We want a small solar-powered construction kit for schools and for children from seven up: a toy helicopter with a pilot, whose main rotor turns when the sun shines on it. It doesn't fly and it has no battery. Children build it by hand without tools, take it apart again and use the pieces in other builds, so gluing or soldering is our job. The pilot should sit, move his limbs and hold a 4 mm axle.

It must fit our building system: 15 mm grid, 4 mm axles, and round grooves 4 mm across, centred 2.2 mm under the face, with a 3 mm mouth. Shallow grooves are the same but stop at 2.4 mm deep. To fit the classroom box, keep it under 300 mm long and 120 mm high, with the rotor sweeping less than 140 mm, and under 150 g. The drive is rated 0.5 V and about 0.02 W, to match our other sun experiments, and should reach 300 rpm in full sun. It will sit on window sills at 60 °C and be picked up by the tail. Someone will also press on the rotor with 50 N, 13 mm off its centre; it must stay in place and turn true afterwards. Toy safety is EN 71.

Plan for 20,000 kits a year at a factory cost under €9 without the box. New system pieces will go into later kits too, so don't count their tools against this one alone. We're a toy maker with our own moulding hall and toolroom. Nearby we have turners, sheet-metal and wire shops, die casters, extruders, printers and wood shops, and the usual dealers for motors, cells and electronics.

---

**What the numbers ask for**

At 0.5 V, one silicon cell is the whole supply. About 0.02 W means some 40 mA, so friction decides whether the rotor starts. The hard load is the hand: 50 N at 13 mm gives 0.65 N m on the rotor's bearing. Lifting by the tail is mild, at 1.3 N for a toy of 130 g.

**Where the cell and the motor go**

A cell on the cabin roof with the motor in the frame is simplest to wire. But a 28 mm blade can stop along a 22 mm wide cell and keep it in shadow. A cell in the blade with the motor in the frame needs two sliding contacts. At 0.1 N each on a 4 mm ring they cost 2 × 0.2 × 0.1 N × 2 mm = 0.08 mN m, a third of what this motor gives at stall.

So the motor hangs upside down under the blade. Its shaft stands still in the mast, and its case turns with drum, blade and cell. No lead has to cross the bearing.

**Motor and speed**

I buy a flat brushed solar motor, 24.4 mm across and 12.8 long, with a hardened 2 mm shaft. A can 25 mm long would raise the helicopter from 108 to just over 120 mm. With 12 ohm and 7.8 mN m per ampere it stalls at 0.5 V / 12 = 42 mA. Less 10 mA for friction, that leaves 0.25 mN m. Running at about 15 mA it turns at (0.5 − 0.015 × 12) / 0.0078 = 41 rad/s, about 390 rpm. A gear would only add friction and cost.

The bought cell, 52 × 22 mm, gives up to 0.3 A, so a seventh of full sun still covers the stall current. It sets the blade's width at 28 mm. The span is 120 mm, and the tips have 9 mm radii for EN 71. Two short leads run from the cell's back to the motor inside the drum.

**Holding the motor in the heat**

Six ribs in the ABS drum grip the can by 0.08 mm. From 20 to 60 °C the drum grows by 24.4 × 40 × 0.00008 = 0.08 mm and the steel by 0.01, so the grip nearly goes. A 1.2 mm peg on the drum's floor therefore stands in one of the motor's mounting holes and carries the torque. The blade's spigot ends 0.2 mm above the motor. If the drum slips, it sinks only that far, and keeps 0.8 mm of its 1 mm gap over the stem.

**The rotor's foot in the mast**

The shaft is pressed into an acetal stem that slides 5.8 mm down a closed bore in the middle of the mast's top block, until its collar rests on the block. Any long groove takes the stem too, and in other builds that will do. But a groove is open in front, and there I estimate that 25 N levers the stem out, half the load asked for. So the top block has the bore in place of a groove across its top. Only the last millimetre of the stem grips, by 0.03 mm. I estimate that it lifts out with 10 to 20 N, less than a stud needs to slide.

Under the 50 N press the shaft sees 650 N mm / 0.785 mm³ = 830 MPa, against a yield of about 1300. Each bush takes 650 / 12.8 = 51 N, or 11 MPa on 2 × 2.4 mm. Without help from the collar, the bore takes 650 / 3.9 = 167 N toward either end, or 14 MPa on 4 × 2.9 mm. At the very ends it is twice that, still under the 40 MPa or so at which moist nylon yields. So by bearing pressure alone the stem stays in on every side. But only 1.2 mm of nylon stands between the bore and each long groove, and at 60 °C nylon yields sooner. The bending of that wall must still be worked out, and a test must show that the rotor turns true afterwards.

**Body, mast and skids**

A one-piece fuselage would need fewer tools, but it builds one toy. I use a 60 × 30 × 15 mm tray, blocks and plates on the grid, joined by studs that slide into grooves with 0.08 mm of grip. Where groove meets groove, a small acetal cam with a foot and a stud joins them.

The mast is two blocks 15 mm square, together 45 mm high. A press 13 mm to the side falls 5.5 mm outside the block and pulls its stud with 50 × 5.5 / 7.5 = 37 N. The groove's lips carry that in shear at about 5 MPa. The rear legs stand right under the mast, and the skids are 60 mm apart at their inner faces, so the press stays inside the stance.

**Tail and cabin from flat struts**

Eight 15 mm blocks as a tail would weigh about 19 g against 4 g for two 120 mm struts. That uses up most of the mass in hand, well behind the skids. A single strut is too soft sideways: 1 N at its end moves it 113³ / (3 × 1000 × 14.6) = 33 mm in moist nylon. So two struts start either side of a block and close at the tail, with a 75 mm brace under each middle hole. A 180 mm boom would make the toy about 317 mm long.

Struts are 8 × 2.8 mm. They snap onto split pins, and winged pegs lock them to each other with a quarter turn. Roof and windscreen form a triangle of 45 and 60 mm struts between mast and nose. The tail rotor turns by finger; a belt would take torque that the motor doesn't have.

**The pilot**

His joints are moulded pins in moulded eyes that hold by friction. Elbow and knee pins have flats, so they enter their eyes at one angle and stay caught at the others. Forearm, hand, thigh and shin each serve both sides. The hand's 3.9 mm grip opens to take a 4 mm axle.

**Materials and moulds**

A kit has 97 moulded pieces of 37 kinds, and the short peg alone runs to 200,000 a year, so everything is injection moulded. Extrusion could make the long grooves but not the studs. Tray, blocks and struts are PA6, tough at thin groove lips. Pins, pegs, cams and stem are acetal, for spring and low friction. Nose, seat, rotor and pilot are ABS, which cements well.

Groove cores are drawn along the groove. Where two grooves meet at a corner of the bored block or nose, they end in an open window, so no slide has to pass through another. Gates on blocks and plates sit in 0.4 mm dimples, so that their stubs can't hold a neighbour off. Struts need only plain two-plate moulds.

**Building it and taking it apart**

We cement and solder the rotor and put the pilot together. The child starts with tray and seat, then adds rear blocks, nose, legs, mast, skids and tail. The pilot goes in before the cabin closes over him, and the rotor slides in last. It lifts out again by hand. The cemented blade shuts the motor in, so a dead one means a new rotor.

**Check against the brief**

- Length: met, 257 mm of 300 with the tail rotor level.
- Height: met, 108 mm of 120.
- Rotor sweep: met, just over 120 mm of 140.
- Mass: met by estimate, 130 g of 150.
- Drive rating: met, 0.5 V and 0.021 W at stall, where about 0.02 W is asked for.
- 300 rpm: to be tested; I expect about 390.
- 50 N on the rotor: to be tested. By the sums above, the shaft holds on every side. The bore isn't shown to hold until its thin walls are worked out for 60 °C; if they fail, the top block needs a stronger material, as bore and grooves leave no room for thicker walls. The rest of the path, and whether the rotor turns true afterwards, are for the test. At the blade's tip, 17 N would bend the shaft.
- 60 °C: to be tested, above all the press fits.
- Lifting by the tail: to be tested. Each brace carries about 2 N.
- Building without tools: to be tested. One stud slides with about 25 N, but the plates go over two at once. If 50 N is too much for a child of seven, the studs' 0.08 mm grip must come down.
- System fit: met for the 15 mm grid, the 4 mm axles and the short grooves. Long grooves open toward their ends, to 4.2 mm in the 30 mm block. Studs on the grid still grip; your other pieces must be tried there, and the flare reduced if they don't.
- Pilot: he sits, bends and takes a 4 mm axle, so met. His hip pin is weak: about 4 N sideways at the sole bends it. That stays open; the 3.3 mm pin must become thicker or be of a stronger material before release.
- EN 71: to be tested.
- €9: not costed, so not shown; moulding, motor, cell, our assembly and this kit's share of the tools must be added up before release. Direct drive, one cell, pieces shared left and right, plain strut moulds and assembly by the child serve it.

design.py (build123d, millimetres) builds the pieces and their assembly, and ends with product, the parts list, where each made piece names the folder of its shop programs. Its other words: bodies: what moves as one, the first standing still; joins: how the copies of a body hold; joints: a tree, each at 0 in the pose drawn; stops: copies that meet at the end of a range; cables: drawn only; order: each copy with the way it comes from, and how far; show: about six seconds of the product at work; yearly: how many are made in a year; spec: the ratings, loads, sizes and flows of such a product; drives: what moves each axis. Part 1 of 2:

FILE: design.py
"""Solar helicopter of a stud-and-groove construction kit. x runs from nose to tail; the near side (-y) is the pilot's left."""
from functools import cache
from math import acos, atan2, cos, degrees, radians, sqrt, tan

from build123d import *


# ---- The building system
GRID = 15
HALF = GRID / 2
THIN = 5  # plates and stud blocks
EDGE = 0.25  # radius on a block's edges
AXLE = 4  # the system's axle: grooves and holes have this size
TIGHT = 0.08  # studs and pins are so much larger than what grips them: a stud slides with about 25 N
SNUG = 0.03  # the same for the tail pin in a strut's hole, and for the rotor's stem in its bore
PIN_D = AXLE + SNUG
GROOVE_SINK = 2.2  # middle of a round groove under the face
GROOVE_MOUTH = 3
FLAT_DEPTH = 2.4  # a flat groove is a round one, cut off at this depth
GROOVE_GRIP = 9.5  # a groove is parallel so far from its core's tip, and opens out beyond
GROOVE_FLARE = 0.05  # in width
ENTRY = 0.6  # length of the lead-in at each open end of a groove
CROSSING_W = 4.8  # the square window at a corner where two grooves meet
FOOT_NOSE = (1, 0.6)  # lead-in at both ends of a foot: length, and width a side
FOOT_LAND = 6.5  # length of the land by which a foot grips, with its lead-ins; it is as tight as a stud
STUD_CORNERS = ((2.1, 0.8), (2.65, 1.6))  # a stud's corners are turned off to these radii at these heights, as a lead-in
STUD_H = 2.3
STUD_NECK = 2.9
WALL = 1.5
SKIN = 1.2  # what a coring leaves standing
DRAFT = 0.6
LEAD = 0.3  # lead-in chamfers
INSIDE_R = 0.4  # corners of pockets
DIMPLE_D, DIMPLE_H = 1.8, 0.4  # sinks the gate's stub under a block's face

# ---- Blocks
BORE_D = 4.1
BORE_RING_D = 6.8
BORE_RIB = 1.4
BORE_POCKET = 4.4  # depth of the four pockets at each end
BORE_SLOT = (1.5, 2.4, 6.7)  # deeper coring under the stud: width, length, depth
CORE_AT = 4.75  # core holes in the mast blocks' corners
CORE_D = 2.9
CORE_DEPTH = 13.5
PEDESTAL, PEDESTAL_RIB, PEDESTAL_CORE = 6.4, 2.4, 1.4  # what stands under a stud block's stud, the rib through it and its core hole
PLATE_POCKET = 3.1  # width of the pockets under the plates

# ---- Tray
TRAY_L, TRAY_W = 4 * GRID, 2 * GRID
FLOOR_BAND = 22  # width of the thicker floor that holds the slots
RIDGE = 5.3  # wall round each end groove
RIDGE_H = 10.6
RIDGE_CORING = 4
SIDE_GROOVE_X = -HALF
SIDE_BOSS = (6.2, 3.6)
EYE_X, EYE_Z, EYE_R = -2, 17.2, 3.4
TRAY_HOLES_X = (-1.5 * GRID, EYE_X, 1.5 * GRID)
KEYHOLE = 4.4  # studs enter the floor's slots here
LEG_SLOT_L = 44
SEAT_SLOT_L = 14
SEAT_SLIDE = 4.5  # from the keyhole to the seat's place

# ---- Nose
NOSE_L = 2 * GRID
NOSE_TIP = 1.8
NOSE_MID = 11.7  # height half way along
NOSE_GROOVE_L = 14.2
NOSE_SPINE = 7.6  # width of the hollow between the side grooves
NOSE_SILL = 4.3  # height of the hollow under them

# ---- Struts and their fasteners
STRUT_W, STRUT_T, STRUT_EDGE = 8, 2.8, 0.6
SINK_D, SINK = 6.4, 0.9  # counterbore on both sides of each hole
KEY_W = 3.1
POCKET, POCKET_BEVEL = (6.8, 4.6, 0.6), 15
LOOSE_D = 4.3  # the tail rotor's holes
FOOT_L = 14  # strut pin's foot
PIN_H, PIN_SLOT = 3.5, 1
PIN_ROOT, PIN_SLOT_L = 1.5, 9  # the slot goes on into the foot, so that the prongs spring back
SHANK_D = 3.96
BARB = 0.3  # each prong closes so far, with 8 N; the head is oval, no wider along its slot than the shank
BARB_Z, BARB_RAMP, BARB_LAND, BARB_LEAD = 2.45, 40, 0.1, 30  # where it begins; a strut goes on with about 20 N and comes off with 30
TAKE_UP = 0.09  # a taper under the barb grips a strut that lies flat, and has room for the boom's, which stands 0.45 off its block
PEG_HEAD_D, PEG_PROUD = 6.2, 0.2
WING_BASE, WING_TIP, WING_H, WING_T = 7.9, 6.2, 5.8, 2.4
BIT_L, BIT_W, BIT_H = 6.1, 2.9, 2.5  # the peg's key bit
BRACKET_T, BRACKET_H, FLANGE_W = STRUT_T - SINK, 10, 13.5
BRACKET_PLATE_L, BRACKET_SLOT, BRACKET_CORNER = 12.5, 7, 1
SHORT_GRIP = STRUT_T + BRACKET_T - SNUG  # squeezes two struts, or a strut and a bracket
MIDDLE_GRIP = 5.3  # squeezes brace and boom, which meet at a slant and touch ahead of the peg
LONG_GRIP = SHORT_GRIP + STRUT_T
MARK_R = 0.4  # ribs on the wing tell the pegs apart
DISC_R, DISC_ROOT, DISC_T, DISC_TEETH = 4.9, 3.9, 2.4, 18
DISC_SLOT = 6.2  # key slots, which also let the disc spring onto the tail pin
TAIL_HEAD_D, TAIL_HEAD_L, TAIL_PIN_L = 6, 5, 15
TAIL_CORE_D = 2
TAIL_PLAY = 0.15

# ---- Rotor
SPAN, CHORD, BLADE_T, TIP_CHORD, TIP_R = 120, 28, 1.7, 20.4, 9
BOX_L, BOX_H = 60, 4.2  # the thick middle of the blade
WINDOW = (53, 23, 2.7)
LEAD_HOLE_D = 20  # the leads are soldered through it
DRUM_D, DRUM_H, DRUM_EDGE = 27.6, 17.6, 0.6
DRUM_FLOOR = 2
DRUM_MOUTH, DRUM_RIBS, RIB_W, RIB_H = 25, 6, 1, 8  # the bore at the top, and the ribs that grip the motor
DRIVE_PEG_D, DRIVE_PEG_H = 1.2, 1.2  # stands on the drum's floor, in one of the motor's mounting holes
EAR_SPAN, EAR_W, EAR_T = 37, 10, 3.2
DOWEL_X, DOWEL_D, DOWEL_L = 16, 2, 2
GLUE_GAP = 0.2  # on the diameter
COLLAR_D, COLLAR_H, STEM_L, HUB_GAP = 7.8, 2.7, 5.8, 1
COLLAR_RIM, COLLAR_TOP_D = 1.4, 7.2
STEM_GRIP = 1  # only so much of the stem's end grips in its bore
CELL, CELL_EDGE = (52, 22, 2.2), 0.4
FINGERS, FINGER_W, BUS_W, CONTACT_T = 11, 0.3, 2.2, 0.1
PAD_Y, PAD_D = 6.5, 3.5  # solder pads on the cell's back
# Flat brushed motor of the 300 size
MOTOR_D, MOTOR_L, MOTOR_CAP, MOTOR_SHEET = 24.4, 12.8, 2.5, 0.5
MOTOR_BOSS_D, MOTOR_BOSS_H, SHAFT_D, SHAFT_L = 6, 1.2, 2, 10.5
MOUNT_PCD, MOUNT_HOLES, MOUNT_D = 16, 3, 1.4  # its M1.7 mounting holes, at the thread's crests
TAB_X, TAB = 8, (0.4, 2.4, 2.5)
MAGNET_BORE, MAGNET_H, ARMATURE_D, ARMATURE_H, COMMUTATOR_D = 18.6, 6, 18, 3, 3.2
MOTOR_PLAY = 0.2  # the blade's spigot ends so far over the motor, and keeps the drum from sinking onto the stem
SPIGOT_H = DRUM_H - DRUM_FLOOR - MOTOR_L - MOTOR_PLAY

# ---- Pilot and seat; places are measured from the tray's rear face and underside
HIP = Vector(-17, 0, 6.7)
SHOULDER = Vector(-9.3, 0, 28.2)
NECK = Vector(-9.6, 0, 27.5)
LEAN = 19
CHEST, BACK, WAIST, TORSO_H, TORSO_W = 5.1, 3.6, 3.4, 27.6, 21.4
CHEST_R, BACK_R, TORSO_EDGE = 4.4, 2, 1.4
TORSO_FLOOR, ARMPIT = 5.7, 2  # the hollow's floor over the hips, and its width behind a shoulder's barb
NECKLINE_W, NECKLINE_Z = 6.4, 25.6
JOINT_D = 3  # pins of knees and elbows
JOINT_GAP = 0.1
LUG_W, HIP_EYE_W = 3, 6
SNAP_D, SNAP_BARB, SNAP_HEAD, SNAP_SLOT = 3.3, 0.25, 1.2, 1.2  # split pins
SNAP_LAND = 2.6  # the parallel length of a split pin's hole
SNAP_MARGIN = 0.2  # a barb clears the end of its hole by so much
EASED = 0.06  # neck and shoulders are less tight, so that a child can turn them
NECK_GRIP, WRIST_GRIP, SHOULDER_GRIP, HIP_GRIP = 3.7, 4.4, 4.4, HIP_EYE_W + JOINT_GAP
HIP_ROOT, HIP_PLAY = 1.7, 0.05  # a hip's pin is solid for this length, and has this play in the thigh's eye up to its land
HEAD_D, CHIN, HEAD_TOP = 13, 7.8, 24  # heights over the neck's seat
CROWN = 0.8
NECK_D = (6.2, 8)
NECK_SLIT = 3  # the pin's slot goes on into the neck, so that its short prongs spring
HAIRLINE = ((-HEAD_D, 20.4), (-2.4, 20.4), (HEAD_D / 2, 12.4), (HEAD_D, 12.4))
HAIR_PLUG_D, HAIR_PLUG_Z = 10, 9.8
ARM_T, SHOULDER_R, ARM_END, ARM_END_W, UPPER_ARM_L = 6, 4.6, 10.7, 8.2, 15.2
BARB_ROOM = SNAP_D + 2 * (SNAP_BARB + JOINT_GAP)
TONGUE_T = 2
THROAT, SLIT = 2.4, 2  # a tongue's eye is open, and catches its pin by 0.34 a jaw
PIN_FLATS = 2.6  # the pin goes in by two flats, for which each jaw opens by only 0.1
ELBOW_ENTRY, KNEE_ENTRY = -45, -90  # the angles at which it does: the elbow bent backward, the knee fully bent
ELBOW_R, FOREARM_L, CUFF = 4.2, 10.2, 6
HAND_D, HAND_AT, WRIST_D = 7.8, 5.5, 4.4
GRIP_D, GRIP_MOUTH = 3.9, 3.7
LEG_W, LEG_T, THIGH_END, THIGH_L = 8.2, 6, 16.9, 20.2
LEG_Y = (LUG_W + HIP_EYE_W) / 2 + JOINT_GAP
KNEE_TONGUE_T = 2.6
SHIN_L, TOE_L, TOE_H, FOOT_T = 17.2, 19.8, 10.6, 3.4
SEAT_X = -1.5 * GRID  # the seat's stud
SEAT_FRONT, CHEEK_Z, CHEEK_GRIP_Z = -33.1, 14, 9
SEAT_BACK_W, SEAT_BACK_Z, HEADREST_W, HEADREST_Z = 21, 39.8, GRID, 50
SEAT_EDGE = 0.4

# ---- Pose
BLADE_ANGLE, TAIL_ANGLE = -41, 44
ARM_ANGLE = {-1: -31, 1: -24}  # upper arm and forearm over the level, by side
FOREARM_ANGLE = {-1: 27, 1: 15}

X, Y, Z = Vector(1, 0, 0), Vector(0, 1, 0), Vector(0, 0, 1)
SIDES = (-1, 1)
LOW = (Align.CENTER, Align.CENTER, Align.MIN)
HIGH = (Align.CENTER, Align.CENTER, Align.MAX)


# ======== Features that the pieces share

def groove_section(flat, flare=0, lead=0):
    """A groove's section, sunk under y = 0."""
    wider = flare + 2 * lead
    with BuildSketch() as section:
        with Locations((0, -GROOVE_SINK)):
            Circle((AXLE + wider) / 2)
            if flat:
                Rectangle(2 * AXLE, AXLE, align=(Align.CENTER, Align.MAX), mode=Mode.SUBTRACT)
                Rectangle(AXLE + wider, FLAT_DEPTH - GROOVE_SINK + flare / 2, align=(Align.CENTER, Align.MAX))
        Rectangle(GROOVE_MOUTH + wider, GROOVE_SINK, align=(Align.CENTER, Align.MAX))
        Rectangle(2 * AXLE, AXLE, align=(Align.CENTER, Align.MIN), mode=Mode.SUBTRACT)
    return section.sketch


@cache
def half_groove(length, flat=False):
    """The room of a groove under z = 0, from x = 0 to its lead-in at length."""
    parallel = min(length - ENTRY, GROOVE_GRIP)
    flare = (length - ENTRY - parallel) * GROOVE_FLARE
    stations = [(parallel, 0), *([(length - ENTRY, flare)] if flare else []), (length, flare, LEAD)]
    with BuildPart() as room:
        extrude(Plane.YZ * groove_section(flat), parallel, dir=(1, 0, 0))
        loft([Plane.YZ.offset(x) * groove_section(flat, *sizes) for x, *sizes in stations], ruled=True)
    return room.part


@cache
def groove(length, flat=False):
    """The room of a whole groove along x, centred."""
    with BuildPart() as room:
        with PolarLocations(0, 2):
            add(half_groove(length / 2, flat))
    return room.part


def dovetail(length, tight):
    """A bar along x that stands on z = 0 and grips in a groove."""
    with BuildPart() as bar:
        with BuildSketch(Plane.YZ):
            with Locations((0, GROOVE_SINK)):
                Circle((AXLE + tight) / 2)
            Rectangle(STUD_NECK, 2 * GROOVE_SINK)
            Rectangle(2 * AXLE, STUD_H, align=(Align.CENTER, Align.MIN), mode=Mode.INTERSECT)
        extrude(amount=length / 2, both=True)
    return bar.part


def nosed_dovetail(length, tight):
    """A dovetail that hangs under z = 0, with a nose at each end."""
    nose, narrower = FOOT_NOSE
    end = [(length / 2 - nose, -AXLE / 2 - TIGHT), (length / 2, narrower - AXLE / 2), (length / 2, AXLE / 2 - narrower), (length / 2 - nose, AXLE / 2 + TIGHT)]
    with BuildPart() as bar:
        add(dovetail(length, tight), rotation=(180, 0, 0))
        with BuildSketch():
            Polygon(*end, *[(-x, -y) for x, y in end], align=None)
        extrude(amount=-STUD_H, mode=Mode.INTERSECT)
    return bar.part


def foot(length):
    """A long dovetail of the groove's size. Its tight land lies below a strut pin's slot, so the groove doesn't close the prongs."""
    with BuildPart() as bar:
        add(nosed_dovetail(FOOT_LAND, TIGHT))
        split(bisect_by=Plane.XY.offset(-PIN_ROOT), keep=Keep.BOTTOM)
        add(nosed_dovetail(length, 0))
    return bar.part


@cache
def stud():
    """The system's stud, which enters a groove either way."""
    (neck, _), (crown, _) = STUD_CORNERS
    with BuildPart() as head:
        add(dovetail(GRID, TIGHT))
        add(dovetail(GRID, TIGHT), rotation=(0, 0, 90), mode=Mode.INTERSECT)
        with BuildSketch(Plane.XZ):
            Polygon((0, 0), (neck, 0), *STUD_CORNERS, (crown, STUD_H), (0, STUD_H), align=None)
        revolve(axis=Axis.Z, mode=Mode.INTERSECT)
    return head.part


def blank(length, width, height, align=Align.CENTER):
    """A block with its edges eased."""
    with BuildPart() as block:
        Box(length, width, height, align=align)
        fillet(block.edges(), EDGE)
    return block.part


def lay(origin, along, out):
    """The place whose x runs along, and whose z looks out."""
    return Plane(origin, x_dir=along, z_dir=out).location


def core_hole(d, depth):
    """A cored hole, from z = 0 up, with its draft."""
    with BuildPart() as pin:
        Cone(d / 2, d / 2 - depth * tan(radians(DRAFT)), depth, align=LOW)
    return pin.part


def countersink(d, size=LEAD):
    """The lead-in of a hole that goes down from z = 0."""
    with BuildPart() as room:
        Cone(d / 2, d / 2 + size, size, align=HIGH)
    return room.part


def dimple(gate):
    """The dimple at a gate's place, whose z looks out of the face."""
    with BuildPart() as room:
        with Locations(gate):
            Cone(DIMPLE_D / 2 - DIMPLE_H / 2, DIMPLE_D / 2, DIMPLE_H, align=HIGH)
    return room.part


def barbs(hole_d, barb, profile):
    """The head of a split pin, before it is slit along x; profile says how far it stands beyond the hole, at each height.
    Each half is a body of revolution that fits the hole, set out by the barb's height, so the closed head passes at any angle."""
    shift = barb + JOINT_GAP / 2
    with BuildPart() as half:
        with BuildSketch(Plane.YZ):
            Polygon((0, profile[0][1]), *[(hole_d / 2 + out - shift, z) for out, z in profile], (0, profile[-1][1]), align=None)
        revolve(axis=Axis.Z)
    with BuildPart() as head:
        with GridLocations(0, 2 * shift, 1, 2):
            add(half.part)
    return head.part


# ======== Blocks and plates

# The gates lie in dimples on faces that turn away
BORED_GATE = lay((0, HALF, (BORE_RING_D / 2 + HALF - WALL) / 2), X, Y)
MAST_GATE = lay((CORE_AT, HALF, CORE_DEPTH), X, Y)
GROOVE_BLOCK_GATE = lay(HALF * X, Y, X)
STUD_BLOCK_GATE = lay((0, HALF, THIN / 2), X, Y)
GROOVED_PLATE_GATE = lay((HALF, HALF / 2, THIN / 2), Y, X)
LEG_PLATE_GATE = lay((0, HALF, THIN - WALL), X, Y)

CROSSING_AT = HALF - GROOVE_SINK - CROSSING_W / 2  # the bored block's corner windows begin so far from its middle


def bored_side_grooves():
    """The two upright grooves, which end in the corner windows."""
    return [lay((side * HALF, 0, -CROSSING_AT), Z, side * X) * half_groove(HALF + CROSSING_AT) for side in SIDES]


def bored_bottom_groove(side):
    """One half of the bottom groove, with its corner window."""
    with BuildPart() as room:
        with Locations(lay(-HALF * Z, side * X, -Z)):
            add(half_groove(CROSSING_AT))
            with Locations(HALF * X):
                Box(HALF - CROSSING_AT, CROSSING_W, HALF - CROSSING_AT, align=(Align.MAX, Align.CENTER, Align.MAX))
    return room.part


def make_bored_block():
    """Cube with a bore along y, a stud on top and grooves in the three other faces."""
    pocket = HALF - WALL - BORE_RIB / 2
    with BuildPart() as block:
        add(blank(GRID, GRID, GRID))
        Cylinder(BORE_D / 2, GRID, rotation=(90, 0, 0), mode=Mode.SUBTRACT)
        for end in (Plane.XZ.offset(HALF), Plane(HALF * Y, x_dir=-X, z_dir=Y)):
            with BuildSketch(end):
                with GridLocations(pocket + BORE_RIB, pocket + BORE_RIB, 2, 2):
                    RectangleRounded(pocket, pocket, EDGE)
                Circle(BORE_RING_D / 2, mode=Mode.SUBTRACT)
            extrude(amount=-BORE_POCKET, mode=Mode.SUBTRACT)
            with BuildSketch(end):
                with Locations((0, HALF - WALL - BORE_SLOT[1] / 2)), GridLocations(BORE_RIB + BORE_SLOT[0], 0, 2, 1):
                    Rectangle(*BORE_SLOT[:2])
            extrude(amount=-BORE_SLOT[2], mode=Mode.SUBTRACT)
            add(end * countersink(BORE_D), mode=Mode.SUBTRACT)
        add([*bored_side_grooves(), *map(bored_bottom_groove, SIDES), dimple(BORED_GATE)], mode=Mode.SUBTRACT)
        with Locations(HALF * Z):
            add(stud())
    return block.part


def mast_grooves(height):
    return [lay(HALF * out + height / 2 * Z, Z, out) for out in (X, Y, -X, -Y)]


def mast_corings(height):
    """The core holes that are drawn downward, and those that are drawn upward."""
    corners = GridLocations(2 * CORE_AT, 2 * CORE_AT, 2, 2).locations
    top = Pos(0, 0, height) * Rot(180, 0, 0)
    upper = [top * core_hole(CORE_D, height - SKIN - WALL)]
    if height > GRID:
        upper += [top * corner * core_hole(CORE_D, CORE_DEPTH) for corner in corners]
    return [corner * core_hole(CORE_D, CORE_DEPTH) for corner in corners], upper


def stem_bore():
    """The closed bore for the rotor's stem, from z = 0 down. It grips only the stem's end, so that a child can lift the rotor out."""
    with BuildPart() as room:
        Cylinder((AXLE + TIGHT - SNUG) / 2, STEM_L + LEAD, align=HIGH)
        Cylinder(BORE_D / 2, STEM_L - LEAD - STEM_GRIP, align=HIGH)
        Cone(BORE_D / 2, BORE_D / 2 + LEAD, ENTRY, align=HIGH)
    return room.part


def mast_block(height, top):
    """The basic block: four long grooves, a stud below, and in its top the room of a cross groove or a bore."""
    lower, upper = mast_corings(height)
    with BuildPart() as block:
        add(blank(GRID, GRID, height, LOW))
        with Locations(*mast_grooves(height)):
            add(groove(height), mode=Mode.SUBTRACT)
        with Locations(lay(height * Z, Y, Z)):
            add(top, mode=Mode.SUBTRACT)
        add([*lower, *upper, dimple(MAST_GATE)], mode=Mode.SUBTRACT)
        add(stud(), rotation=(180, 0, 0))
    return block.part


def make_block_30():
    return mast_block(2 * GRID, groove(GRID, True))


def make_block_15():
    # The mast's top block, which carries the rotor
    return mast_block(GRID, stem_bore())


def make_groove_block():
    """Half a cube, with flat grooves in its faces and round ones in its sides, all along x."""
    with BuildPart() as block:
        add(blank(GRID, GRID, HALF))
        for side in SIDES:
            with Locations(lay(side * HALF / 2 * Z, X, side * Z)):
                add(groove(GRID, True), mode=Mode.SUBTRACT)
            with Locations(lay(side * HALF * Y, X, side * Y)):
                add(groove(GRID), mode=Mode.SUBTRACT)
        add(dimple(GROOVE_BLOCK_GATE), mode=Mode.SUBTRACT)
    return block.part


def stud_block_coring():
    # Two pockets round the lower stud, which leave over 1 mm of steel beside its head, and a hole up its middle
    with BuildPart() as room:
        with BuildSketch() as plan:
            Rectangle(GRID - 2 * SKIN, GRID - 2 * SKIN)
            Rectangle(PEDESTAL_RIB, GRID, mode=Mode.SUBTRACT)
            Rectangle(PEDESTAL, PEDESTAL, mode=Mode.SUBTRACT)
            fillet(plan.vertices(), INSIDE_R)
        extrude(amount=THIN - SKIN)
        with Locations(-STUD_H * Z):
            add(core_hole(PEDESTAL_CORE, STUD_H + THIN - SKIN))
    return room.part


def make_stud_block():
    """A third of a cube, with a stud on each face."""
    with BuildPart() as block:
        add(blank(GRID, GRID, THIN, LOW))
        with Locations(THIN * Z, Rot(180, 0, 0)):
            add(stud())
        add([stud_block_coring(), dimple(STUD_BLOCK_GATE)], mode=Mode.SUBTRACT)
    return block.part


def plate_coring(length, width):
    # Two pockets along x in a plate's underside
    with BuildPart() as room:
        with BuildSketch():
            with GridLocations(0, width - 2 * SKIN - PLATE_POCKET, 1, 2):
                RectangleRounded(length - 2 * SKIN, PLATE_POCKET, INSIDE_R)
        extrude(amount=THIN - SKIN)
        fillet(room.edges().group_by(Axis.Z)[-1], LEAD)
    return room.part


def make_grooved_plate():
    """Joins two blocks side by side to one in the middle: two grooves below, one above, all along x."""
    with BuildPart() as plate:
        add(blank(GRID, 2 * GRID, THIN, LOW))
        with Locations(lay(THIN * Z, X, Z), *[lay(side * HALF * Y, X, -Z) for side in SIDES]):
            add(groove(GRID, True), mode=Mode.SUBTRACT)
        add([plate_coring(GRID, 2 * GRID), dimple(GROOVED_PLATE_GATE)], mode=Mode.SUBTRACT)
    return plate.part


def make_leg_plate():
    """One long groove below; the stud stands on the inner half."""
    with BuildPart() as plate:
        add(blank(2 * GRID, GRID, THIN, LOW))
        add(groove(2 * GRID, True), rotation=(180, 0, 0), mode=Mode.SUBTRACT)
        add([plate_coring(2 * GRID, GRID), dimple(LEG_PLATE_GATE)], mode=Mode.SUBTRACT)
        with Locations((-HALF, 0, THIN)):
            add(stud())
    return plate.part


def make_spring_cam():
    # A stud on a foot, which joins groove to groove. With the foot's far end flush or against a stop, the stud is in a block's middle
    with BuildPart() as cam:
        add(stud())
        with Locations((HALF - AXLE / 2) / 2 * X):
            add(foot(HALF + AXLE / 2))
    return cam.part


# ======== Tray and nose

TRAY_END_GROOVES = [lay((end * TRAY_L / 2, 0, HALF), Y, end * X) for end in SIDES]
TRAY_SIDE_GROOVES = [lay((SIDE_GROOVE_X, side * TRAY_W / 2, HALF), Z, side * Y) for side in SIDES]
SEAT_KEYHOLE_X = SEAT_X + TRAY_L / 2 + SEAT_SLIDE


def seat_slot():
    """The slot for the seat's stud, through the middle of the tray's floor."""
    with BuildPart() as room:
        extrude(Plane((SEAT_KEYHOLE_X, 0, FLAT_DEPTH), x_dir=Y, z_dir=X) * groove_section(True), SEAT_SLOT_L, dir=-X)
        with Locations((SEAT_KEYHOLE_X, 0, 0)):
            Box(KEYHOLE, KEYHOLE, FLAT_DEPTH, align=LOW)
    return room.part


def tray_inside():
    """The room in the tray, with the slots for the legs' studs through its floor."""
    with BuildPart() as inside:
        with BuildSketch(Plane.XY.offset(GRID)):
            Rectangle(TRAY_L - 2 * WALL, TRAY_W - 2 * WALL)
            with Locations((SIDE_GROOVE_X, 0)), GridLocations(0, TRAY_W, 1, 2):
                Rectangle(SIDE_BOSS[0], 2 * SIDE_BOSS[1], mode=Mode.SUBTRACT)
        extrude(amount=WALL - GRID, taper=DRAFT)
        Box(TRAY_L, FLOOR_BAND, FLAT_DEPTH, align=LOW, mode=Mode.SUBTRACT)
        with BuildSketch(Plane.XZ):  # ridges behind the end grooves
            with GridLocations(TRAY_L, 0, 2, 1):
                RectangleRounded(2 * RIDGE, 2 * RIDGE_H, RIDGE_H - HALF)
        extrude(amount=TRAY_W / 2, both=True, mode=Mode.SUBTRACT)
        with BuildSketch(Plane.YZ):
            with GridLocations(GRID, 0, 2, 1):
                add(groove_section(True), rotation=180)
        extrude(amount=LEG_SLOT_L / 2, both=True)
        with GridLocations(0, GRID, 1, 2):
            Box(KEYHOLE, KEYHOLE, FLAT_DEPTH, align=LOW)
    return inside.part


def tray_holes(side):
    """The axle holes in one side wall and its eyelet."""
    holes = [*[(x, HALF) for x in TRAY_HOLES_X], (EYE_X, EYE_Z)]
    with BuildPart() as room:
        with Locations(*[lay((x, side * TRAY_W / 2, z), X, side * Y) for x, z in holes]):
            Cylinder(AXLE / 2, WALL + LEAD, align=HIGH)
            add(countersink(AXLE, EDGE))
    return room.part


def make_tray():
    with BuildPart() as tray:
        add(blank(TRAY_L, TRAY_W, GRID, LOW))
        for side in SIDES:  # eyelets
            with BuildSketch(Plane.XZ.offset(side * (TRAY_W - WALL) / 2)):
                with Locations((EYE_X, EYE_Z)):
                    Circle(EYE_R)
                    Trapezoid(2 * EYE_R + 0.2, EYE_R, 88, align=(Align.CENTER, Align.MAX))
            extrude(amount=WALL / 2, both=True)
        add(tray_inside(), mode=Mode.SUBTRACT)
        add([tray_holes(side) for side in SIDES], mode=Mode.SUBTRACT)
        with Locations(*TRAY_END_GROOVES):
            add(groove(TRAY_W), mode=Mode.SUBTRACT)
        with Locations(*TRAY_SIDE_GROOVES):
            add(groove(GRID, True), mode=Mode.SUBTRACT)
        with GridLocations(TRAY_L - RIDGE, 0, 2, 1):  # corings under the end grooves
            Box(RIDGE - 2 * WALL, TRAY_W - 3 * WALL, RIDGE_CORING, align=LOW, mode=Mode.SUBTRACT)
        add(seat_slot(), mode=Mode.SUBTRACT)
    return tray.part


NOSE_WINDOW = FLAT_DEPTH + LEAD  # length and depth of the windows in which the side grooves meet the rear one


def nose_side_groove(side):
    return lay((-NOSE_GROOVE_L, side * HALF, HALF), X, side * Y) * half_groove(NOSE_GROOVE_L - NOSE_WINDOW, True)


def nose_rear_groove(side):
    """One half of the rear groove, with its corner window."""
    with BuildPart() as room:
        with Locations(lay(HALF * Z, side * Y, X)):
            add(half_groove(HALF - NOSE_WINDOW, True))
            with Locations(HALF * X):
                Box(NOSE_WINDOW, CROSSING_W, NOSE_WINDOW, align=(Align.MAX, Align.CENTER, Align.MAX))
    return room.part


def nose_outline(wall=0):
    with BuildSketch(Plane.XZ) as outline:
        with BuildLine():
            crown = ThreePointArc((0, GRID - wall), (-NOSE_L / 2, NOSE_MID - 1.1 * wall), (-NOSE_L, NOSE_TIP - 1.2 * wall))
            Polyline(crown @ 1, (-NOSE_L, -wall), (0, -wall), crown @ 0)
        make_face()
    return outline.sketch


def nose_hollow():
    # Open below, and narrow between the grooves
    rear, front = FLAT_DEPTH + SKIN, NOSE_L - 2 * WALL
    with BuildPart() as room:
        for start, width, height in ((rear, NOSE_SPINE, GRID), (NOSE_GROOVE_L + SKIN, GRID - 2 * WALL, GRID), (WALL, GRID - 2 * WALL, NOSE_SILL)):
            with BuildSketch():
                with Locations((-(start + front) / 2, 0)):
                    Rectangle(front - start, width)
            extrude(amount=height, taper=DRAFT)
        extrude(nose_outline(WALL), HALF, both=True, mode=Mode.INTERSECT)
    return room.part


def make_nose_half():
    with BuildPart() as nose:
        extrude(nose_outline(), HALF, both=True)
        fillet(nose.edges(), EDGE)
        for side in SIDES:
            add([nose_rear_groove(side), nose_side_groove(side)], mode=Mode.SUBTRACT)
        add(nose_hollow(), mode=Mode.SUBTRACT)
    return nose.part


# ======== Struts and their fasteners

def strut(length, keyed=True):
    """Along x from its first hole, lying on z = 0."""
    holes = [(x, 0) for x in range(0, length + 1, GRID)]
    with BuildPart() as bar:
        with BuildSketch():
            with Locations((length / 2, 0)):
                SlotCenterToCenter(length, STRUT_W)
        extrude(amount=STRUT_T)
        fillet(bar.edges().filter_by(Plane.XY), STRUT_EDGE if keyed else EDGE)
        for face, inward in ((Plane.XY, 1), (Plane.XY.offset(STRUT_T), -1)):
            with BuildSketch(face):
                with Locations(*holes):
                    Circle(SINK_D / 2)
            extrude(amount=inward * SINK, mode=Mode.SUBTRACT)
            with BuildSketch(face):
                with Locations(*[(x + HALF, 0) for x, _ in holes[:-1]]):
                    Rectangle(*POCKET[:2])
            extrude(amount=inward * POCKET[2], taper=POCKET_BEVEL, mode=Mode.SUBTRACT)
        with BuildSketch():
            with Locations(*holes):
                if keyed:
                    add(keyhole(SINK_D))
                else:
                    Circle(LOOSE_D / 2)
        extrude(amount=STRUT_T, mode=Mode.SUBTRACT)
    return bar.part


def keyhole(length, d=AXLE, square=False):
    """An axle hole with two key slots along x."""
    with BuildSketch() as hole:
        Rectangle(length, KEY_W)
        if not square:
            Circle(length / 2, mode=Mode.INTERSECT)
        Circle(d / 2)
    return hole.sketch


BOOM_L, SKID_L, BRACE_L, SCREEN_L, ROOF_L, TAIL_ROTOR_L = 8 * GRID, 6 * GRID, 5 * GRID, 4 * GRID, 3 * GRID, 2 * GRID


def make_strut_120():
    return strut(BOOM_L)


def make_strut_90():
    return strut(SKID_L)


def make_strut_75():
    return strut(BRACE_L)


def make_strut_60():
    return strut(SCREEN_L)


def make_strut_45():
    return strut(ROOF_L)


def make_strut_15():
    return strut(GRID)


def make_tail_rotor():
    return strut(TAIL_ROTOR_L, keyed=False)


def strut_pin_slot():
    with BuildPart() as room:
        with Locations((0, 0, -PIN_ROOT)):
            Box(PIN_SLOT_L, PIN_SLOT, PIN_ROOT + PIN_H, align=LOW)
    return room.part


def make_strut_pin():
    """Its foot slides into a groove along x; a strut snaps over the split head."""
    crest = BARB_Z + (BARB - TAKE_UP) / tan(radians(BARB_RAMP))
    tip = BARB - (PIN_H - crest - BARB_LAND) * tan(radians(BARB_LEAD))
    with BuildPart() as pin:
        Cylinder(SHANK_D / 2, STRUT_T - SINK, align=LOW)
        add(barbs(AXLE, BARB, [(0, STRUT_T / 2), (TAKE_UP, BARB_Z), (BARB, crest), (BARB, crest + BARB_LAND), (tip, PIN_H)]))
        add(foot(FOOT_L))
        add(strut_pin_slot(), mode=Mode.SUBTRACT)
    return pin.part


def key_bit():
    """Hangs under z = 0. The ramps along its shoulders draw the struts together as it turns."""
    with BuildPart() as bit:
        Box(2 * BIT_L, BIT_W, BIT_H, align=HIGH)
        chamfer(bit.edges().filter_by(Axis.X).group_by(Axis.Z)[-1], LEAD)
        Cylinder(BIT_L / 2, BIT_H, align=HIGH, mode=Mode.INTERSECT)
        chamfer(bit.edges().group_by(Axis.Z)[0], LEAD)
    return bit.part


def peg(grip, marks=()):
    """Goes in through the key slots and locks with a quarter turn. z = 0 is the outer strut's face; wing and bit lie along x."""
    with BuildPart() as key:
        with BuildSketch(Plane.XZ):
            Polygon((-WING_BASE / 2, 0), (WING_BASE / 2, 0), (WING_TIP / 2, WING_H), (-WING_TIP / 2, WING_H), align=None)
        extrude(amount=WING_T / 2, both=True)
        fillet(key.edges().filter_by(Axis.Y).group_by(Axis.Z)[-1], 0.8)
        fillet(key.edges().filter_by(lambda e: e.center().Z > 0 and abs(e.center().Y) > 1), EDGE)
        with Locations((0, 0, -SINK)):
            Cylinder(PEG_HEAD_D / 2, SINK + PEG_PROUD, align=LOW)
        with BuildSketch():
            Circle((AXLE + TIGHT) / 2)
            Rectangle(2 * AXLE, BIT_W, mode=Mode.INTERSECT)
        extrude(amount=-grip - BIT_H / 2)
        with Locations((0, 0, -grip)):
            add(key_bit())
        for mark in marks:
            with Locations(mark):
                Cylinder(MARK_R, WING_H - WALL, align=LOW)
    return key.part


def make_short_peg():
    return peg(SHORT_GRIP)


def make_middle_peg():
    # Two ribs on the back of its wing
    return peg(MIDDLE_GRIP, [(side * WING_T / 2, -WING_T / 2) for side in SIDES])


def make_long_peg():
    return peg(LONG_GRIP, [(0, side * WING_T / 2) for side in SIDES])


BRACKET_HOLES = [lay((0, 0, 0), X, Y), lay((-HALF, HALF, 0), Y, X)]


def make_corner_bracket():
    """The plate lies on y = 0 with its hole at the origin; the flange turns toward +y."""
    with BuildPart() as bracket:
        with BuildSketch():
            with Locations((-HALF, 0)):
                Rectangle(GRID, BRACKET_T, align=Align.MIN)
                Rectangle(BRACKET_T, FLANGE_W, align=Align.MIN)
        extrude(amount=STRUT_W / 2, both=True)
        chamfer(bracket.edges().filter_by(Axis.Z).sort_by_distance((-GRID, -GRID, 0))[0], BRACKET_CORNER)
        with Locations((HALF, 0, 0)):
            Box(BRACKET_PLATE_L, BRACKET_T, BRACKET_H, align=(Align.MAX, Align.MIN, Align.CENTER))
        chamfer(bracket.edges().filter_by(lambda e: abs(e.center().Z) > BRACKET_H / 2 - EDGE), EDGE)
        for hole in BRACKET_HOLES:
            extrude(hole * keyhole(BRACKET_SLOT, square=True), BRACKET_T, both=True, mode=Mode.SUBTRACT)
    return bracket.part


def make_toothed_disc():
    """The system's locking disc, with a keyhole whose two lips pinch the tail pin."""
    pitch, bore = 360 / DISC_TEETH, PIN_D - TIGHT
    tooth = ((DISC_ROOT, -0.36), (DISC_R, -0.14), (DISC_R, 0.14), (DISC_ROOT, 0.36))
    with BuildPart() as disc:
        with BuildSketch():
            Polygon(*[Vector(r, 0).rotate(Axis.Z, pitch * (k + part)) for k in range(DISC_TEETH) for r, part in tooth], align=None)
            add(keyhole(DISC_SLOT, bore), mode=Mode.SUBTRACT)
        extrude(amount=DISC_T)
        with Locations(DISC_T * Z, Rot(180, 0, 0)):
            add(countersink(bore), mode=Mode.SUBTRACT)
    return disc.part


def tail_pin_coring():
    return Pos(0, 0, -TAIL_PIN_L) * core_hole(TAIL_CORE_D, TAIL_PIN_L + TAIL_HEAD_L - WALL)


def make_tail_pin():
    with BuildPart() as pin:
        Cylinder(TAIL_HEAD_D / 2, TAIL_HEAD_L, align=LOW)
        fillet(pin.edges().sort_by(Axis.Z)[-1], EDGE)
        Cylinder(PIN_D / 2, TAIL_PIN_L, align=HIGH)
        chamfer(pin.edges().sort_by(Axis.Z)[0], LEAD)
        add(tail_pin_coring(), mode=Mode.SUBTRACT)
    return pin.part


# ======== Rotor

def make_blade():
    """Along x; z = 0 lies on the drum. Each end tapers on its trailing side."""
    end = [(BOX_L / 2, -CHORD / 2), (SPAN / 2, CHORD / 2 - TIP_CHORD), (SPAN / 2, CHORD / 2)]
    with BuildPart() as blade:
        with BuildSketch(Plane.XY.offset(BOX_H)) as plan:
            Polygon(*end, *[(-x, -y) for x, y in end], align=None)
            fillet(plan.vertices().filter_by(lambda v: abs(v.X) > BOX_L / 2 + 1), TIP_R)
        extrude(amount=-BLADE_T)
        Box(BOX_L, CHORD, BOX_H, align=LOW)
        with Locations((0, 0, BOX_H)):
            Box(*WINDOW, align=HIGH, mode=Mode.SUBTRACT)
        with GridLocations(2 * DOWEL_X, 0, 2, 1):
            Cylinder((DOWEL_D - GLUE_GAP) / 2, DOWEL_L, align=HIGH)
        chamfer(blade.edges().group_by(Axis.Z)[0], LEAD)
        Cylinder((DRUM_MOUTH - GLUE_GAP) / 2, SPIGOT_H, align=HIGH)
        chamfer(blade.edges().sort_by(Axis.Z)[0], LEAD)
        with Locations((0, 0, -SPIGOT_H)):
            add(core_hole(LEAD_HOLE_D, SPIGOT_H + BOX_H), mode=Mode.SUBTRACT)
    return blade.part


def crush_rib():
    """Stands in the drum's bore on +x, with a lead-in at its top."""
    crest, root = (MOTOR_D - TIGHT) / 2, DRUM_MOUTH / 2 + LEAD
    with BuildPart() as rib:
        with BuildSketch(Plane.XZ):
            Polygon((crest, DRUM_FLOOR), (root, DRUM_FLOOR), (root, DRUM_FLOOR + RIB_H + 2), (crest, DRUM_FLOOR + RIB_H), align=None)
        extrude(amount=RIB_W / 2, both=True)
    return rib.part


def make_drum():
    """The cup whose ribs centre the motor, shaft down, and whose peg keys it when the sun has eased the ribs; z = 0 is its underside."""
    narrower = DRUM_H * tan(radians(DRAFT))
    foot, boss = DRUM_D / 2 - narrower, MOTOR_BOSS_D / 2 + JOINT_GAP / 2
    with BuildPart() as drum:
        with BuildSketch(Plane.XY.offset(DRUM_H)):  # ears
            RectangleRounded(EAR_SPAN, EAR_W, 0.5)
            Circle(DRUM_D / 2 - WALL / 2, mode=Mode.SUBTRACT)
            with GridLocations(2 * DOWEL_X, 0, 2, 1):
                Circle(DOWEL_D / 2, mode=Mode.SUBTRACT)
        extrude(amount=-EAR_T)
        with BuildSketch(Plane.XZ) as wall:
            Polygon((boss, 0), (foot, 0), (DRUM_D / 2, DRUM_H), (DRUM_MOUTH / 2 + LEAD, DRUM_H), (DRUM_MOUTH / 2, DRUM_H - LEAD),
                    (DRUM_MOUTH / 2 - narrower, DRUM_FLOOR), (boss, DRUM_FLOOR), align=None)
            fillet(wall.vertices().sort_by_distance((foot, 0, 0))[0], DRUM_EDGE)
        revolve(axis=Axis.Z)
        with PolarLocations(0, DRUM_RIBS):
            add(crush_rib())
        with Locations((MOUNT_PCD / 2, 0, DRUM_FLOOR)):
            Cylinder(DRIVE_PEG_D / 2, DRIVE_PEG_H, align=LOW)
        chamfer(drum.edges().sort_by_distance((MOUNT_PCD / 2, 0, DRUM_FLOOR + DRIVE_PEG_H))[0], LEAD)
    return drum.part


def make_stem():
    """Pressed on the motor's shaft; it stands in the bore of the mast's top block, with its collar on z = 0. It also fits a groove."""
    r, floor = (AXLE + TIGHT) / 2, COLLAR_H + HUB_GAP + DRUM_FLOOR - SHAFT_L
    with BuildPart() as stem:
        with BuildSketch(Plane.XZ):
            Polygon((0, -STEM_L), (r - LEAD, -STEM_L), (r, LEAD - STEM_L), (r, -ENTRY), (AXLE / 2 + LEAD, 0),  # the root fills the groove's lead-in
                    (COLLAR_D / 2, 0), (COLLAR_D / 2, COLLAR_RIM), (COLLAR_TOP_D / 2, COLLAR_RIM), (COLLAR_TOP_D / 2, COLLAR_H), (0, COLLAR_H), align=None)
        revolve(axis=Axis.Z)
        # The shaft flattens the six sides of its bore without stretching the stem, and stands on the floor
        with BuildSketch(Plane.XY.offset(floor)):
            RegularPolygon((SHAFT_D - TIGHT) / 2, 6, major_radius=False)
        extrude(amount=COLLAR_H - floor, mode=Mode.SUBTRACT)
        with Locations((0, 0, COLLAR_H)):
            Cone(SHAFT_D / 2 - LEAD, SHAFT_D / 2 + LEAD, 2 * LEAD, align=HIGH, mode=Mode.SUBTRACT)
    return stem.part


MOTOR_MIDDLE = -(MOTOR_L - MOTOR_CAP) / 2


def make_motor_case():
    """Can, ring magnet, end cap, two sintered bushes, brushes and terminals. The front lies on z = 0, the can below."""
    with BuildPart() as case:
        Cylinder(MOTOR_D / 2, MOTOR_L - MOTOR_CAP, align=HIGH)
        fillet(case.edges().sort_by(Axis.Z)[-1], 0.9)
        Cylinder(MOTOR_D / 2 - MOTOR_SHEET, MOTOR_L, align=HIGH)
        with Locations((0, 0, -MOTOR_SHEET)):
            Cylinder(MOTOR_D / 2 - 2 * MOTOR_SHEET, MOTOR_L - MOTOR_SHEET - 1, align=HIGH, mode=Mode.SUBTRACT)
        with Locations((0, 0, MOTOR_MIDDLE)):
            Cylinder(MOTOR_D / 2 - MOTOR_SHEET, MAGNET_H)
            Cylinder(MAGNET_BORE / 2, MAGNET_H, mode=Mode.SUBTRACT)
        with Locations((0, 0, 0), (0, 0, -MOTOR_L)):
            Cylinder(MOTOR_BOSS_D / 2, 2 * MOTOR_BOSS_H)
        with Locations((0, 0, MOTOR_BOSS_H)):
            Cylinder(SHAFT_D / 2 + 0.02, MOTOR_L + MOTOR_BOSS_H + 0.5, align=HIGH, mode=Mode.SUBTRACT)
        with PolarLocations(MOUNT_PCD / 2, MOUNT_HOLES):
            Cylinder(MOUNT_D / 2, MOTOR_SHEET, align=HIGH, mode=Mode.SUBTRACT)
        with PolarLocations(0, 2):
            with Locations((TAB_X, 0, MOTOR_CAP - MOTOR_L)):
                Box(TAB[0], 2 * TAB[1], MOTOR_CAP, align=HIGH)
            with Locations((TAB_X, 0, -MOTOR_L)):
                Box(*TAB, align=HIGH)
            with Locations((TAB_X, COMMUTATOR_D / 2, MOTOR_CAP - MOTOR_L)):
                Box(TAB_X + 1, 0.2, 1, align=(Align.MAX, Align.MIN, Align.MAX))
    return case.part


def make_motor_armature():
    """Shaft, three wound poles and commutator."""
    with BuildPart() as armature:
        with Locations((0, 0, SHAFT_L)):
            Cylinder(SHAFT_D / 2, SHAFT_L + MOTOR_L + 0.4, align=HIGH)
        chamfer(armature.edges().sort_by(Axis.Z)[-1], 0.2)
        with Locations((0, 0, -MOTOR_BOSS_H)):
            Cylinder(COMMUTATOR_D / 2, MOTOR_L - 2 * MOTOR_BOSS_H - 0.1, align=HIGH)
        with BuildSketch(Plane.XY.offset(MOTOR_MIDDLE)):
            Circle(ARMATURE_D / 2)
            Circle(ARMATURE_D / 2 - SKIN, mode=Mode.SUBTRACT)
            with PolarLocations(ARMATURE_D / 2, 3, start_angle=60):
                Rectangle(4, 2, mode=Mode.SUBTRACT)
            with PolarLocations(ARMATURE_D / 4, 3):
                Rectangle(ARMATURE_D / 2 - 1, 2.4)
        extrude(amount=ARMATURE_H / 2, both=True)
        with Locations((0, 0, MOTOR_MIDDLE)), PolarLocations(ARMATURE_D / 4 + 0.3, 3):
            Box(4.4, 5.6, MAGNET_H)
    return armature.part


def make_cell_contacts():
    """Fingers and bar on the cell's face, and the two solder pads on its back."""
    with BuildPart() as contacts:
        with BuildSketch(Plane.XY.offset(CELL[2])):
            Rectangle(BUS_W, CELL[1] - 1)
            with GridLocations(0, CELL[1] / FINGERS, 1, FINGERS):
                Rectangle(CELL[0] - 1, FINGER_W)
        extrude(amount=-CONTACT_T)
        with GridLocations(0, 2 * PAD_Y, 1, 2):
            Cylinder(PAD_D / 2, CONTACT_T, align=LOW)
    return contacts.part


def make_solar_cell():
    """One cut silicon cell on its laminate, under clear epoxy."""
    with BuildPart() as cell:
        Box(*CELL, align=LOW)
        fillet(cell.edges().group_by(Axis.Z)[-1], CELL_EDGE)
        add(make_cell_contacts(), mode=Mode.SUBTRACT)
    return cell.part


# ======== Seat and pilot. Limbs point to -x from their joint, and turn about y.

SPINE = Plane((0, 0, 0), x_dir=X.rotate(Axis.Y, LEAN), z_dir=-Y)  # y runs up the spine, x toward the back
SEAT = Vector(SEAT_X, 0, FLAT_DEPTH)
SEAT_W = TORSO_W + 2 * WALL + 0.2


def behind_spine(distance, z):
    """x and z on the seat of the point at height z that lies so far behind the pilot's spine."""
    return HIP.X + distance / cos(radians(LEAN)) + (z - HIP.Z) * tan(radians(LEAN)) - SEAT.X, z - SEAT.Z


def seat_level(z, front, rear, width, eased=False):
    """A level section of the seat at height z, between two distances behind the spine; without the first it reaches to the seat's front."""
    start = SEAT_FRONT - SEAT.X + (z - SEAT.Z) * tan(radians(DRAFT)) if front is None else behind_spine(front, z)[0]
    with BuildSketch(Plane.XY.offset(z - SEAT.Z)) as level:
        with Locations((start, 0)):
            Rectangle(behind_spine(rear, z)[0] - start, width, align=(Align.MIN, Align.CENTER))
        if eased:
            fillet(level.vertices().group_by(Axis.X)[0], SEAT_EDGE)
    return level.sketch


def seat_room():
    """The room between the cheeks, which grip the pilot's waist."""
    with BuildPart() as room:
        loft([seat_level(z, -2 * GRID, BACK, TORSO_W - TIGHT + 2 * (z - CHEEK_GRIP_Z) * tan(radians(DRAFT))) for z in (HIP.Z - LEG_T / 2, CHEEK_Z)], ruled=True)
    return room.part


def make_seat():
    """Its stud is at the origin."""
    rear = BACK + WALL
    with BuildPart() as seat:
        loft([seat_level(z, None, rear, SEAT_W - 2 * (z - SEAT.Z) * tan(radians(DRAFT))) for z in (SEAT.Z, CHEEK_Z)], ruled=True)
        add(seat_room(), mode=Mode.SUBTRACT)
        loft([seat_level(CHEEK_Z, BACK, rear, SEAT_BACK_W + 0.6, eased=True), seat_level(SEAT_BACK_Z, BACK, rear, SEAT_BACK_W, eased=True)], ruled=True)
        extrude(seat_level(SEAT_BACK_Z, BACK, rear, HEADREST_W, eased=True), HEADREST_Z - SEAT_BACK_Z, taper=DRAFT)
        add(stud(), rotation=(180, 0, 0))
    return seat.part


def snap_pin(grip, tight, root=0):
    """A split pin that stands on z = 0, springs against its hole and catches behind it. Its slot runs along y, from z = root up."""
    catch, top = grip + SNAP_MARGIN, grip + SNAP_HEAD
    with BuildPart() as pin:
        Cylinder((SNAP_D + tight) / 2, catch, align=LOW)
        add(barbs(SNAP_D, SNAP_BARB, [(SNAP_BARB, catch), (SNAP_BARB, catch + LEAD), (-JOINT_GAP, top)]), rotation=(0, 0, 90))
        with BuildSketch(Plane.XZ):
            with Locations((0, root)):
                SlotOverall(2 * top, SNAP_SLOT, rotation=90, align=(Align.MIN, Align.CENTER))
        extrude(amount=SNAP_D, both=True, mode=Mode.SUBTRACT)
    return pin.part


def hip_pin():
    """The thigh's eye has no lead-in, so this pin is eased at its root, and grips only where its prongs spring."""
    r, land = (SNAP_D - HIP_PLAY) / 2, HIP_GRIP - SNAP_LAND
    with BuildPart() as pin:
        add(snap_pin(HIP_GRIP, TIGHT, HIP_ROOT))
        with BuildSketch(Plane.XZ):
            Polygon((r, 0), (r + LEAD, 0), (r + LEAD, land + ENTRY), (r, land), align=None)
        revolve(axis=Axis.Z, mode=Mode.SUBTRACT)
    return pin.part


def snap_hole(grip):
    """The hole for a split pin, from z = 0 up; its mouth is a long lead-in."""
    r, mouth = SNAP_D / 2, grip - SNAP_LAND
    with BuildPart() as room:
        with BuildSketch(Plane.XZ):
            Polygon((0, 0), (r + LEAD / 2, 0), (r, mouth), (r, grip), (0, grip), align=None)
        revolve(axis=Axis.Z)
    return room.part


def neck_socket():
    """The room for the neck, with the neckline before it; about the torso's origin."""
    with BuildPart() as room:
        with Locations(NECK - HIP):
            Cone(NECK_D[0] / 2 + JOINT_GAP, NECK_D[1] / 2 + JOINT_GAP, CHIN, align=LOW)
            add(snap_hole(NECK_GRIP), rotation=(180, 0, 0))
            Box(GRID, NECK_D[0] - 1, CHIN, align=LOW)
        with BuildSketch(Plane.YZ.offset(NECK.X - HIP.X - NECK_D[0] / 2 + 0.6)):
            with Locations((0, NECKLINE_Z - HIP.Z + HALF)):
                SlotOverall(GRID, NECKLINE_W, rotation=90)
        extrude(amount=-HALF)
    return room.part

def torso_hollow():
    # Open at the back; the barbs of neck and arms catch inside
    shelf, eaves = NECK.Z - HIP.Z - NECK_GRIP, SHOULDER.Z - HIP.Z + BARB_ROOM / 2
    socket = TORSO_W / 2 + JOINT_GAP - SHOULDER_GRIP
    with BuildPart() as room:
        with BuildSketch(Plane.YZ):
            with Locations((0, TORSO_FLOOR)):
                RectangleRounded(TORSO_W - 2 * WALL, shelf - TORSO_FLOOR, INSIDE_R, align=(Align.CENTER, Align.MIN))
                with GridLocations(2 * socket - ARMPIT, 0, 2, 1):
                    Rectangle(ARMPIT, eaves - TORSO_FLOOR, align=(Align.CENTER, Align.MIN))
        extrude(amount=GRID, both=True)
        with BuildSketch(SPINE) as behind_chest:
            with Locations((WALL - CHEST, 0)):
                Rectangle(CHEST + BACK - WALL + LEAD, TORSO_H - SKIN, align=Align.MIN)
            fillet(behind_chest.vertices().sort_by_distance((-CHEST, TORSO_H))[0], CHEST_R - WALL)
        extrude(amount=TORSO_W / 2, both=True, mode=Mode.INTERSECT)
    return room.part


def make_torso():
    """The origin is on the hips' axis; it leans as it sits."""
    with BuildPart() as torso:
        with BuildSketch(SPINE) as outline:
            with Locations((-CHEST, WAIST)):
                Rectangle(CHEST + BACK, TORSO_H - WAIST, align=Align.MIN)
            fillet(outline.vertices().sort_by_distance((-CHEST, TORSO_H))[0], CHEST_R)
            fillet(outline.vertices().sort_by_distance((BACK, TORSO_H))[0], BACK_R)
        extrude(amount=TORSO_W / 2, both=True, taper=DRAFT)
        fillet(torso.edges().filter_by(lambda e: abs(e.center().Y) > TORSO_W / 2 - 0.1 and SPINE.to_local_coords(e.center()).Y > WAIST + 1), TORSO_EDGE)
        with BuildSketch(SPINE):  # the lug that carries the legs
            Circle(LEG_T / 2)
            Rectangle(LEG_T, WAIST + 1, align=(Align.CENTER, Align.MIN))
        extrude(amount=LUG_W / 2, both=True)
        with Locations(*[lay(side * LUG_W / 2 * Y, Z, side * Y) for side in SIDES]):
            add(hip_pin())
        add(neck_socket(), mode=Mode.SUBTRACT)
        add(torso_hollow(), mode=Mode.SUBTRACT)
        for side in SIDES:
            with Locations(lay(SHOULDER - HIP + side * TORSO_W / 2 * Y, X, -side * Y)):
                add(snap_hole(SHOULDER_GRIP), mode=Mode.SUBTRACT)
    return torso.part


def above_hairline():
    with BuildPart() as room:
        with BuildSketch(Plane.XZ):
            Polygon(*HAIRLINE, (HEAD_D, HEAD_TOP), (-HEAD_D, HEAD_TOP), align=None)
        extrude(amount=HEAD_D, both=True)
    return room.part


def head_hollow():
    # The cup inside the head, into which the hair's plug is cemented
    r, floor = HAIR_PLUG_D / 2, CHIN + WALL
    with BuildPart() as room:
        with BuildSketch(Plane.XZ):
            Polygon((0, WALL), (NECK_D[0] / 2 - WALL, WALL), (NECK_D[1] / 2 - WALL, floor), (r, floor), (r, floor + THIN), (r + JOINT_GAP, HEAD_TOP), (0, HEAD_TOP), align=None)
        revolve(axis=Axis.Z)
    return room.part


def make_head():
    """A cup that the hair closes; z = 0 is the neck's seat."""
    with BuildPart() as head:
        with BuildSketch(Plane.XZ) as outline:
            Polygon((0, 0), (NECK_D[0] / 2, 0), (NECK_D[1] / 2, CHIN), (HEAD_D / 2, CHIN), (HEAD_D / 2, HEAD_TOP - 1), (0, HEAD_TOP - 1), align=None)
            fillet(outline.vertices().sort_by_distance((HEAD_D / 2, CHIN))[0], 1)
        revolve(axis=Axis.Z)
        add(snap_pin(NECK_GRIP, EASED), rotation=(180, 0, 0))
        with BuildSketch(Plane.XZ):
            SlotOverall(2 * NECK_SLIT, SNAP_SLOT, rotation=90)
        extrude(amount=HEAD_D, both=True, mode=Mode.SUBTRACT)
        add(head_hollow(), mode=Mode.SUBTRACT)
        add(above_hairline(), mode=Mode.SUBTRACT)
    return head.part


def hair_hollow():
    return Pos(0, 0, HAIR_PLUG_Z) * core_hole(HAIR_PLUG_D - 2 * SKIN, HEAD_TOP - HAIR_PLUG_Z - WALL - LEAD)


def make_hair():
    with BuildPart() as hair:
        with BuildSketch(Plane.XZ) as outline:
            with BuildLine():
                crown = TangentArc((0, HEAD_TOP), (HEAD_D / 2, HEAD_TOP - CROWN), tangent=(1, 0))
                Polyline(crown @ 1, (HEAD_D / 2, 0), (0, 0), crown @ 0)
            make_face()
            fillet(outline.vertices().sort_by_distance((HEAD_D / 2, HEAD_TOP))[0], WALL)
        revolve(axis=Axis.Z)
        add(above_hairline(), mode=Mode.INTERSECT)
        with Locations((0, 0, HAIR_PLUG_Z)):
            Cylinder((HAIR_PLUG_D - GLUE_GAP) / 2, HEAD_TOP - HAIR_PLUG_Z - WALL, align=LOW)
        chamfer(hair.edges().sort_by(Axis.Z)[0], LEAD)
        add(hair_hollow(), mode=Mode.SUBTRACT)
    return hair.part


def drafted(x0, x1, width, taper=DRAFT):
    """A tall bar from x0 to x1, whose sides have their draft from the parting at z = 0."""
    with BuildPart() as bar:
        with BuildSketch():
            with Locations((x0, 0)):
                Rectangle(x1 - x0, width, align=(Align.MIN, Align.CENTER))
        extrude(amount=GRID, both=True, taper=taper)
    return bar.part


def coring(x0, x1, width, roof):
    # A pocket in a limb's underside, which opens out downward
    with BuildPart() as room:
        with BuildSketch(Plane.XY.offset(roof)):
            with Locations((x0, 0)):
                Rectangle(x1 - x0, width, align=(Align.MIN, Align.CENTER))
        extrude(amount=-HALF, taper=-DRAFT)
    return room.part


def tongue(root, pivot, width):
    """A limb's tongue, with the open eye that clips onto the next limb's pin."""
    mouth = [(0, THROAT / 2), (-JOINT_D / 2, THROAT / 2), (-width / 2, JOINT_D / 2 + JOINT_GAP)]
    with BuildSketch(Plane.XZ) as outline:
        with Locations((-pivot, 0)):
            Circle(width / 2)
            Rectangle(pivot - root + 0.5, width, align=(Align.MIN, Align.CENTER))
            Circle(JOINT_D / 2, mode=Mode.SUBTRACT)
            Polygon(*mouth, *[(x, -z) for x, z in reversed(mouth)], align=None, mode=Mode.SUBTRACT)
            RectangleRounded(pivot - root, SLIT, SLIT / 3, align=(Align.MIN, Align.CENTER), mode=Mode.SUBTRACT)
    return outline.sketch


def fork(limb, gap, depth, entry):
    """The limb with a slot for a tongue, and a pin across it at the origin, whose flats lie along the tongue at the entry angle."""
    with BuildPart() as forked:
        add(limb)
        add(drafted(-depth, HALF, gap, -DRAFT), mode=Mode.SUBTRACT)
        with BuildSketch(Plane.XZ):
            Circle((JOINT_D + TIGHT) / 2)
            Rectangle(2 * JOINT_D, PIN_FLATS, rotation=entry, mode=Mode.INTERSECT)
        extrude(amount=gap / 2 + 0.5, both=True)
    return forked.part


def upper_arm_coring():
    return coring(WALL - ARM_END, SHOULDER_R / 2, ARM_T - 2 * WALL, SHOULDER_R / 2)


def make_right_upper_arm():
    """The origin is in the arm's middle plane; the shoulder's pin points to -y."""
    with BuildPart() as arm:
        with BuildSketch(Plane.XZ):
            Circle(SHOULDER_R)
            Polygon((0, SHOULDER_R), (-ARM_END, ARM_END_W / 2), (-ARM_END, -ARM_END_W / 2), (0, -SHOULDER_R), align=None)
        extrude(amount=ARM_T, both=True)
        extrude(tongue(ARM_END, UPPER_ARM_L, ARM_END_W), ARM_T, both=True)
        add(drafted(-ARM_END, HALF, ARM_T) + drafted(-2 * ARM_END, 0, TONGUE_T), mode=Mode.INTERSECT)
        with Locations(lay(-ARM_T / 2 * Y, X, -Y)):
            Cylinder(SNAP_D / 2 + SNAP_BARB, LEAD, align=HIGH)
            add(snap_pin(SHOULDER_GRIP, EASED))
        add(upper_arm_coring(), mode=Mode.SUBTRACT)
    return arm.part


def make_left_upper_arm():
    with BuildPart() as arm:
        add(mirror(make_right_upper_arm(), Plane.XZ, mode=Mode.PRIVATE))
    return arm.part


def wrist_socket():
    return lay(-FOREARM_L * X, Y, X) * snap_hole(WRIST_GRIP)


def wrist_window():
    """Room for the wrist's barb, which opens into the fork."""
    return coring(WRIST_GRIP - FOREARM_L, -ELBOW_R, BARB_ROOM - JOINT_GAP, BARB_ROOM / 2)


def make_forearm():
    with BuildPart() as arm:
        with BuildSketch(Plane.XZ):
            Circle(ELBOW_R)
            Polygon((-0.6, ELBOW_R - 0.04), (-FOREARM_L, CUFF / 2), (-FOREARM_L, -CUFF / 2), (-0.6, 0.04 - ELBOW_R), align=None)
        extrude(amount=ARM_T, both=True)
        add(drafted(-FOREARM_L - 1, HALF, ARM_T), mode=Mode.INTERSECT)
        add(wrist_socket(), mode=Mode.SUBTRACT)
        add(wrist_window(), mode=Mode.SUBTRACT)
    return fork(arm.part, TONGUE_T + 2 * JOINT_GAP, ELBOW_R + JOINT_GAP, ELBOW_ENTRY)


def make_hand():
    """A ball with a grip for an axle; the origin is at the cuff. The mouth opens out, and an axle spreads it by 0.3."""
    lip = [(-GRIP_MOUTH / 2, 0), (-GRIP_MOUTH / 2, -WALL), (-AXLE / 2 - LEAD, -HAND_D / 2)]
    with BuildPart() as hand:
        with Locations(lay((0, 0, 0), Z, X)):
            Cylinder(WRIST_D / 2, HAND_AT, align=HIGH)
            fillet(hand.edges().sort_by(Axis.X)[-1], 0.5)
            add(snap_pin(WRIST_GRIP, TIGHT))
        with Locations((-HAND_AT, 0, 0)):
            Sphere(HAND_D / 2, rotation=(0, 0, 90))
        with BuildSketch(Plane.XZ) as grip:
            with Locations((-HAND_AT, 0)):
                Circle(GRIP_D / 2)
                Polygon(*lip, *[(-x, z) for x, z in reversed(lip)], align=None)
            fillet(grip.vertices().filter_by(lambda v: v.Y > -HAND_D / 2), INSIDE_R)
        extrude(amount=HAND_D, both=True, mode=Mode.SUBTRACT)
    return hand.part


def leg_coring(start, end):
    return coring(-end, -start, LEG_W - 2 * WALL, LEG_T / 2 - WALL)


THIGH_CORING = (LEG_T / 2 + 2, THIGH_END - WALL)
SHIN_CORING = (LEG_T / 2 + WALL, SHIN_L - WALL)


def make_thigh():
    with BuildPart() as thigh:
        with Locations((-LEG_T / 2 - 0.8, 0, 0)):
            Box(THIGH_END - LEG_T / 2 - 0.8, LEG_W, LEG_T, align=(Align.MAX, Align.CENTER, Align.CENTER))
        with BuildSketch(Plane.XZ):
            Circle(LEG_T / 2)
            Rectangle(LEG_T, LEG_T, align=(Align.MAX, Align.CENTER))
            Circle(SNAP_D / 2, mode=Mode.SUBTRACT)
        extrude(amount=HIP_EYE_W / 2, both=True)
        extrude(tongue(THIGH_END, THIGH_L, LEG_T), KNEE_TONGUE_T / 2, both=True)
        add(leg_coring(*THIGH_CORING), mode=Mode.SUBTRACT)
    return thigh.part
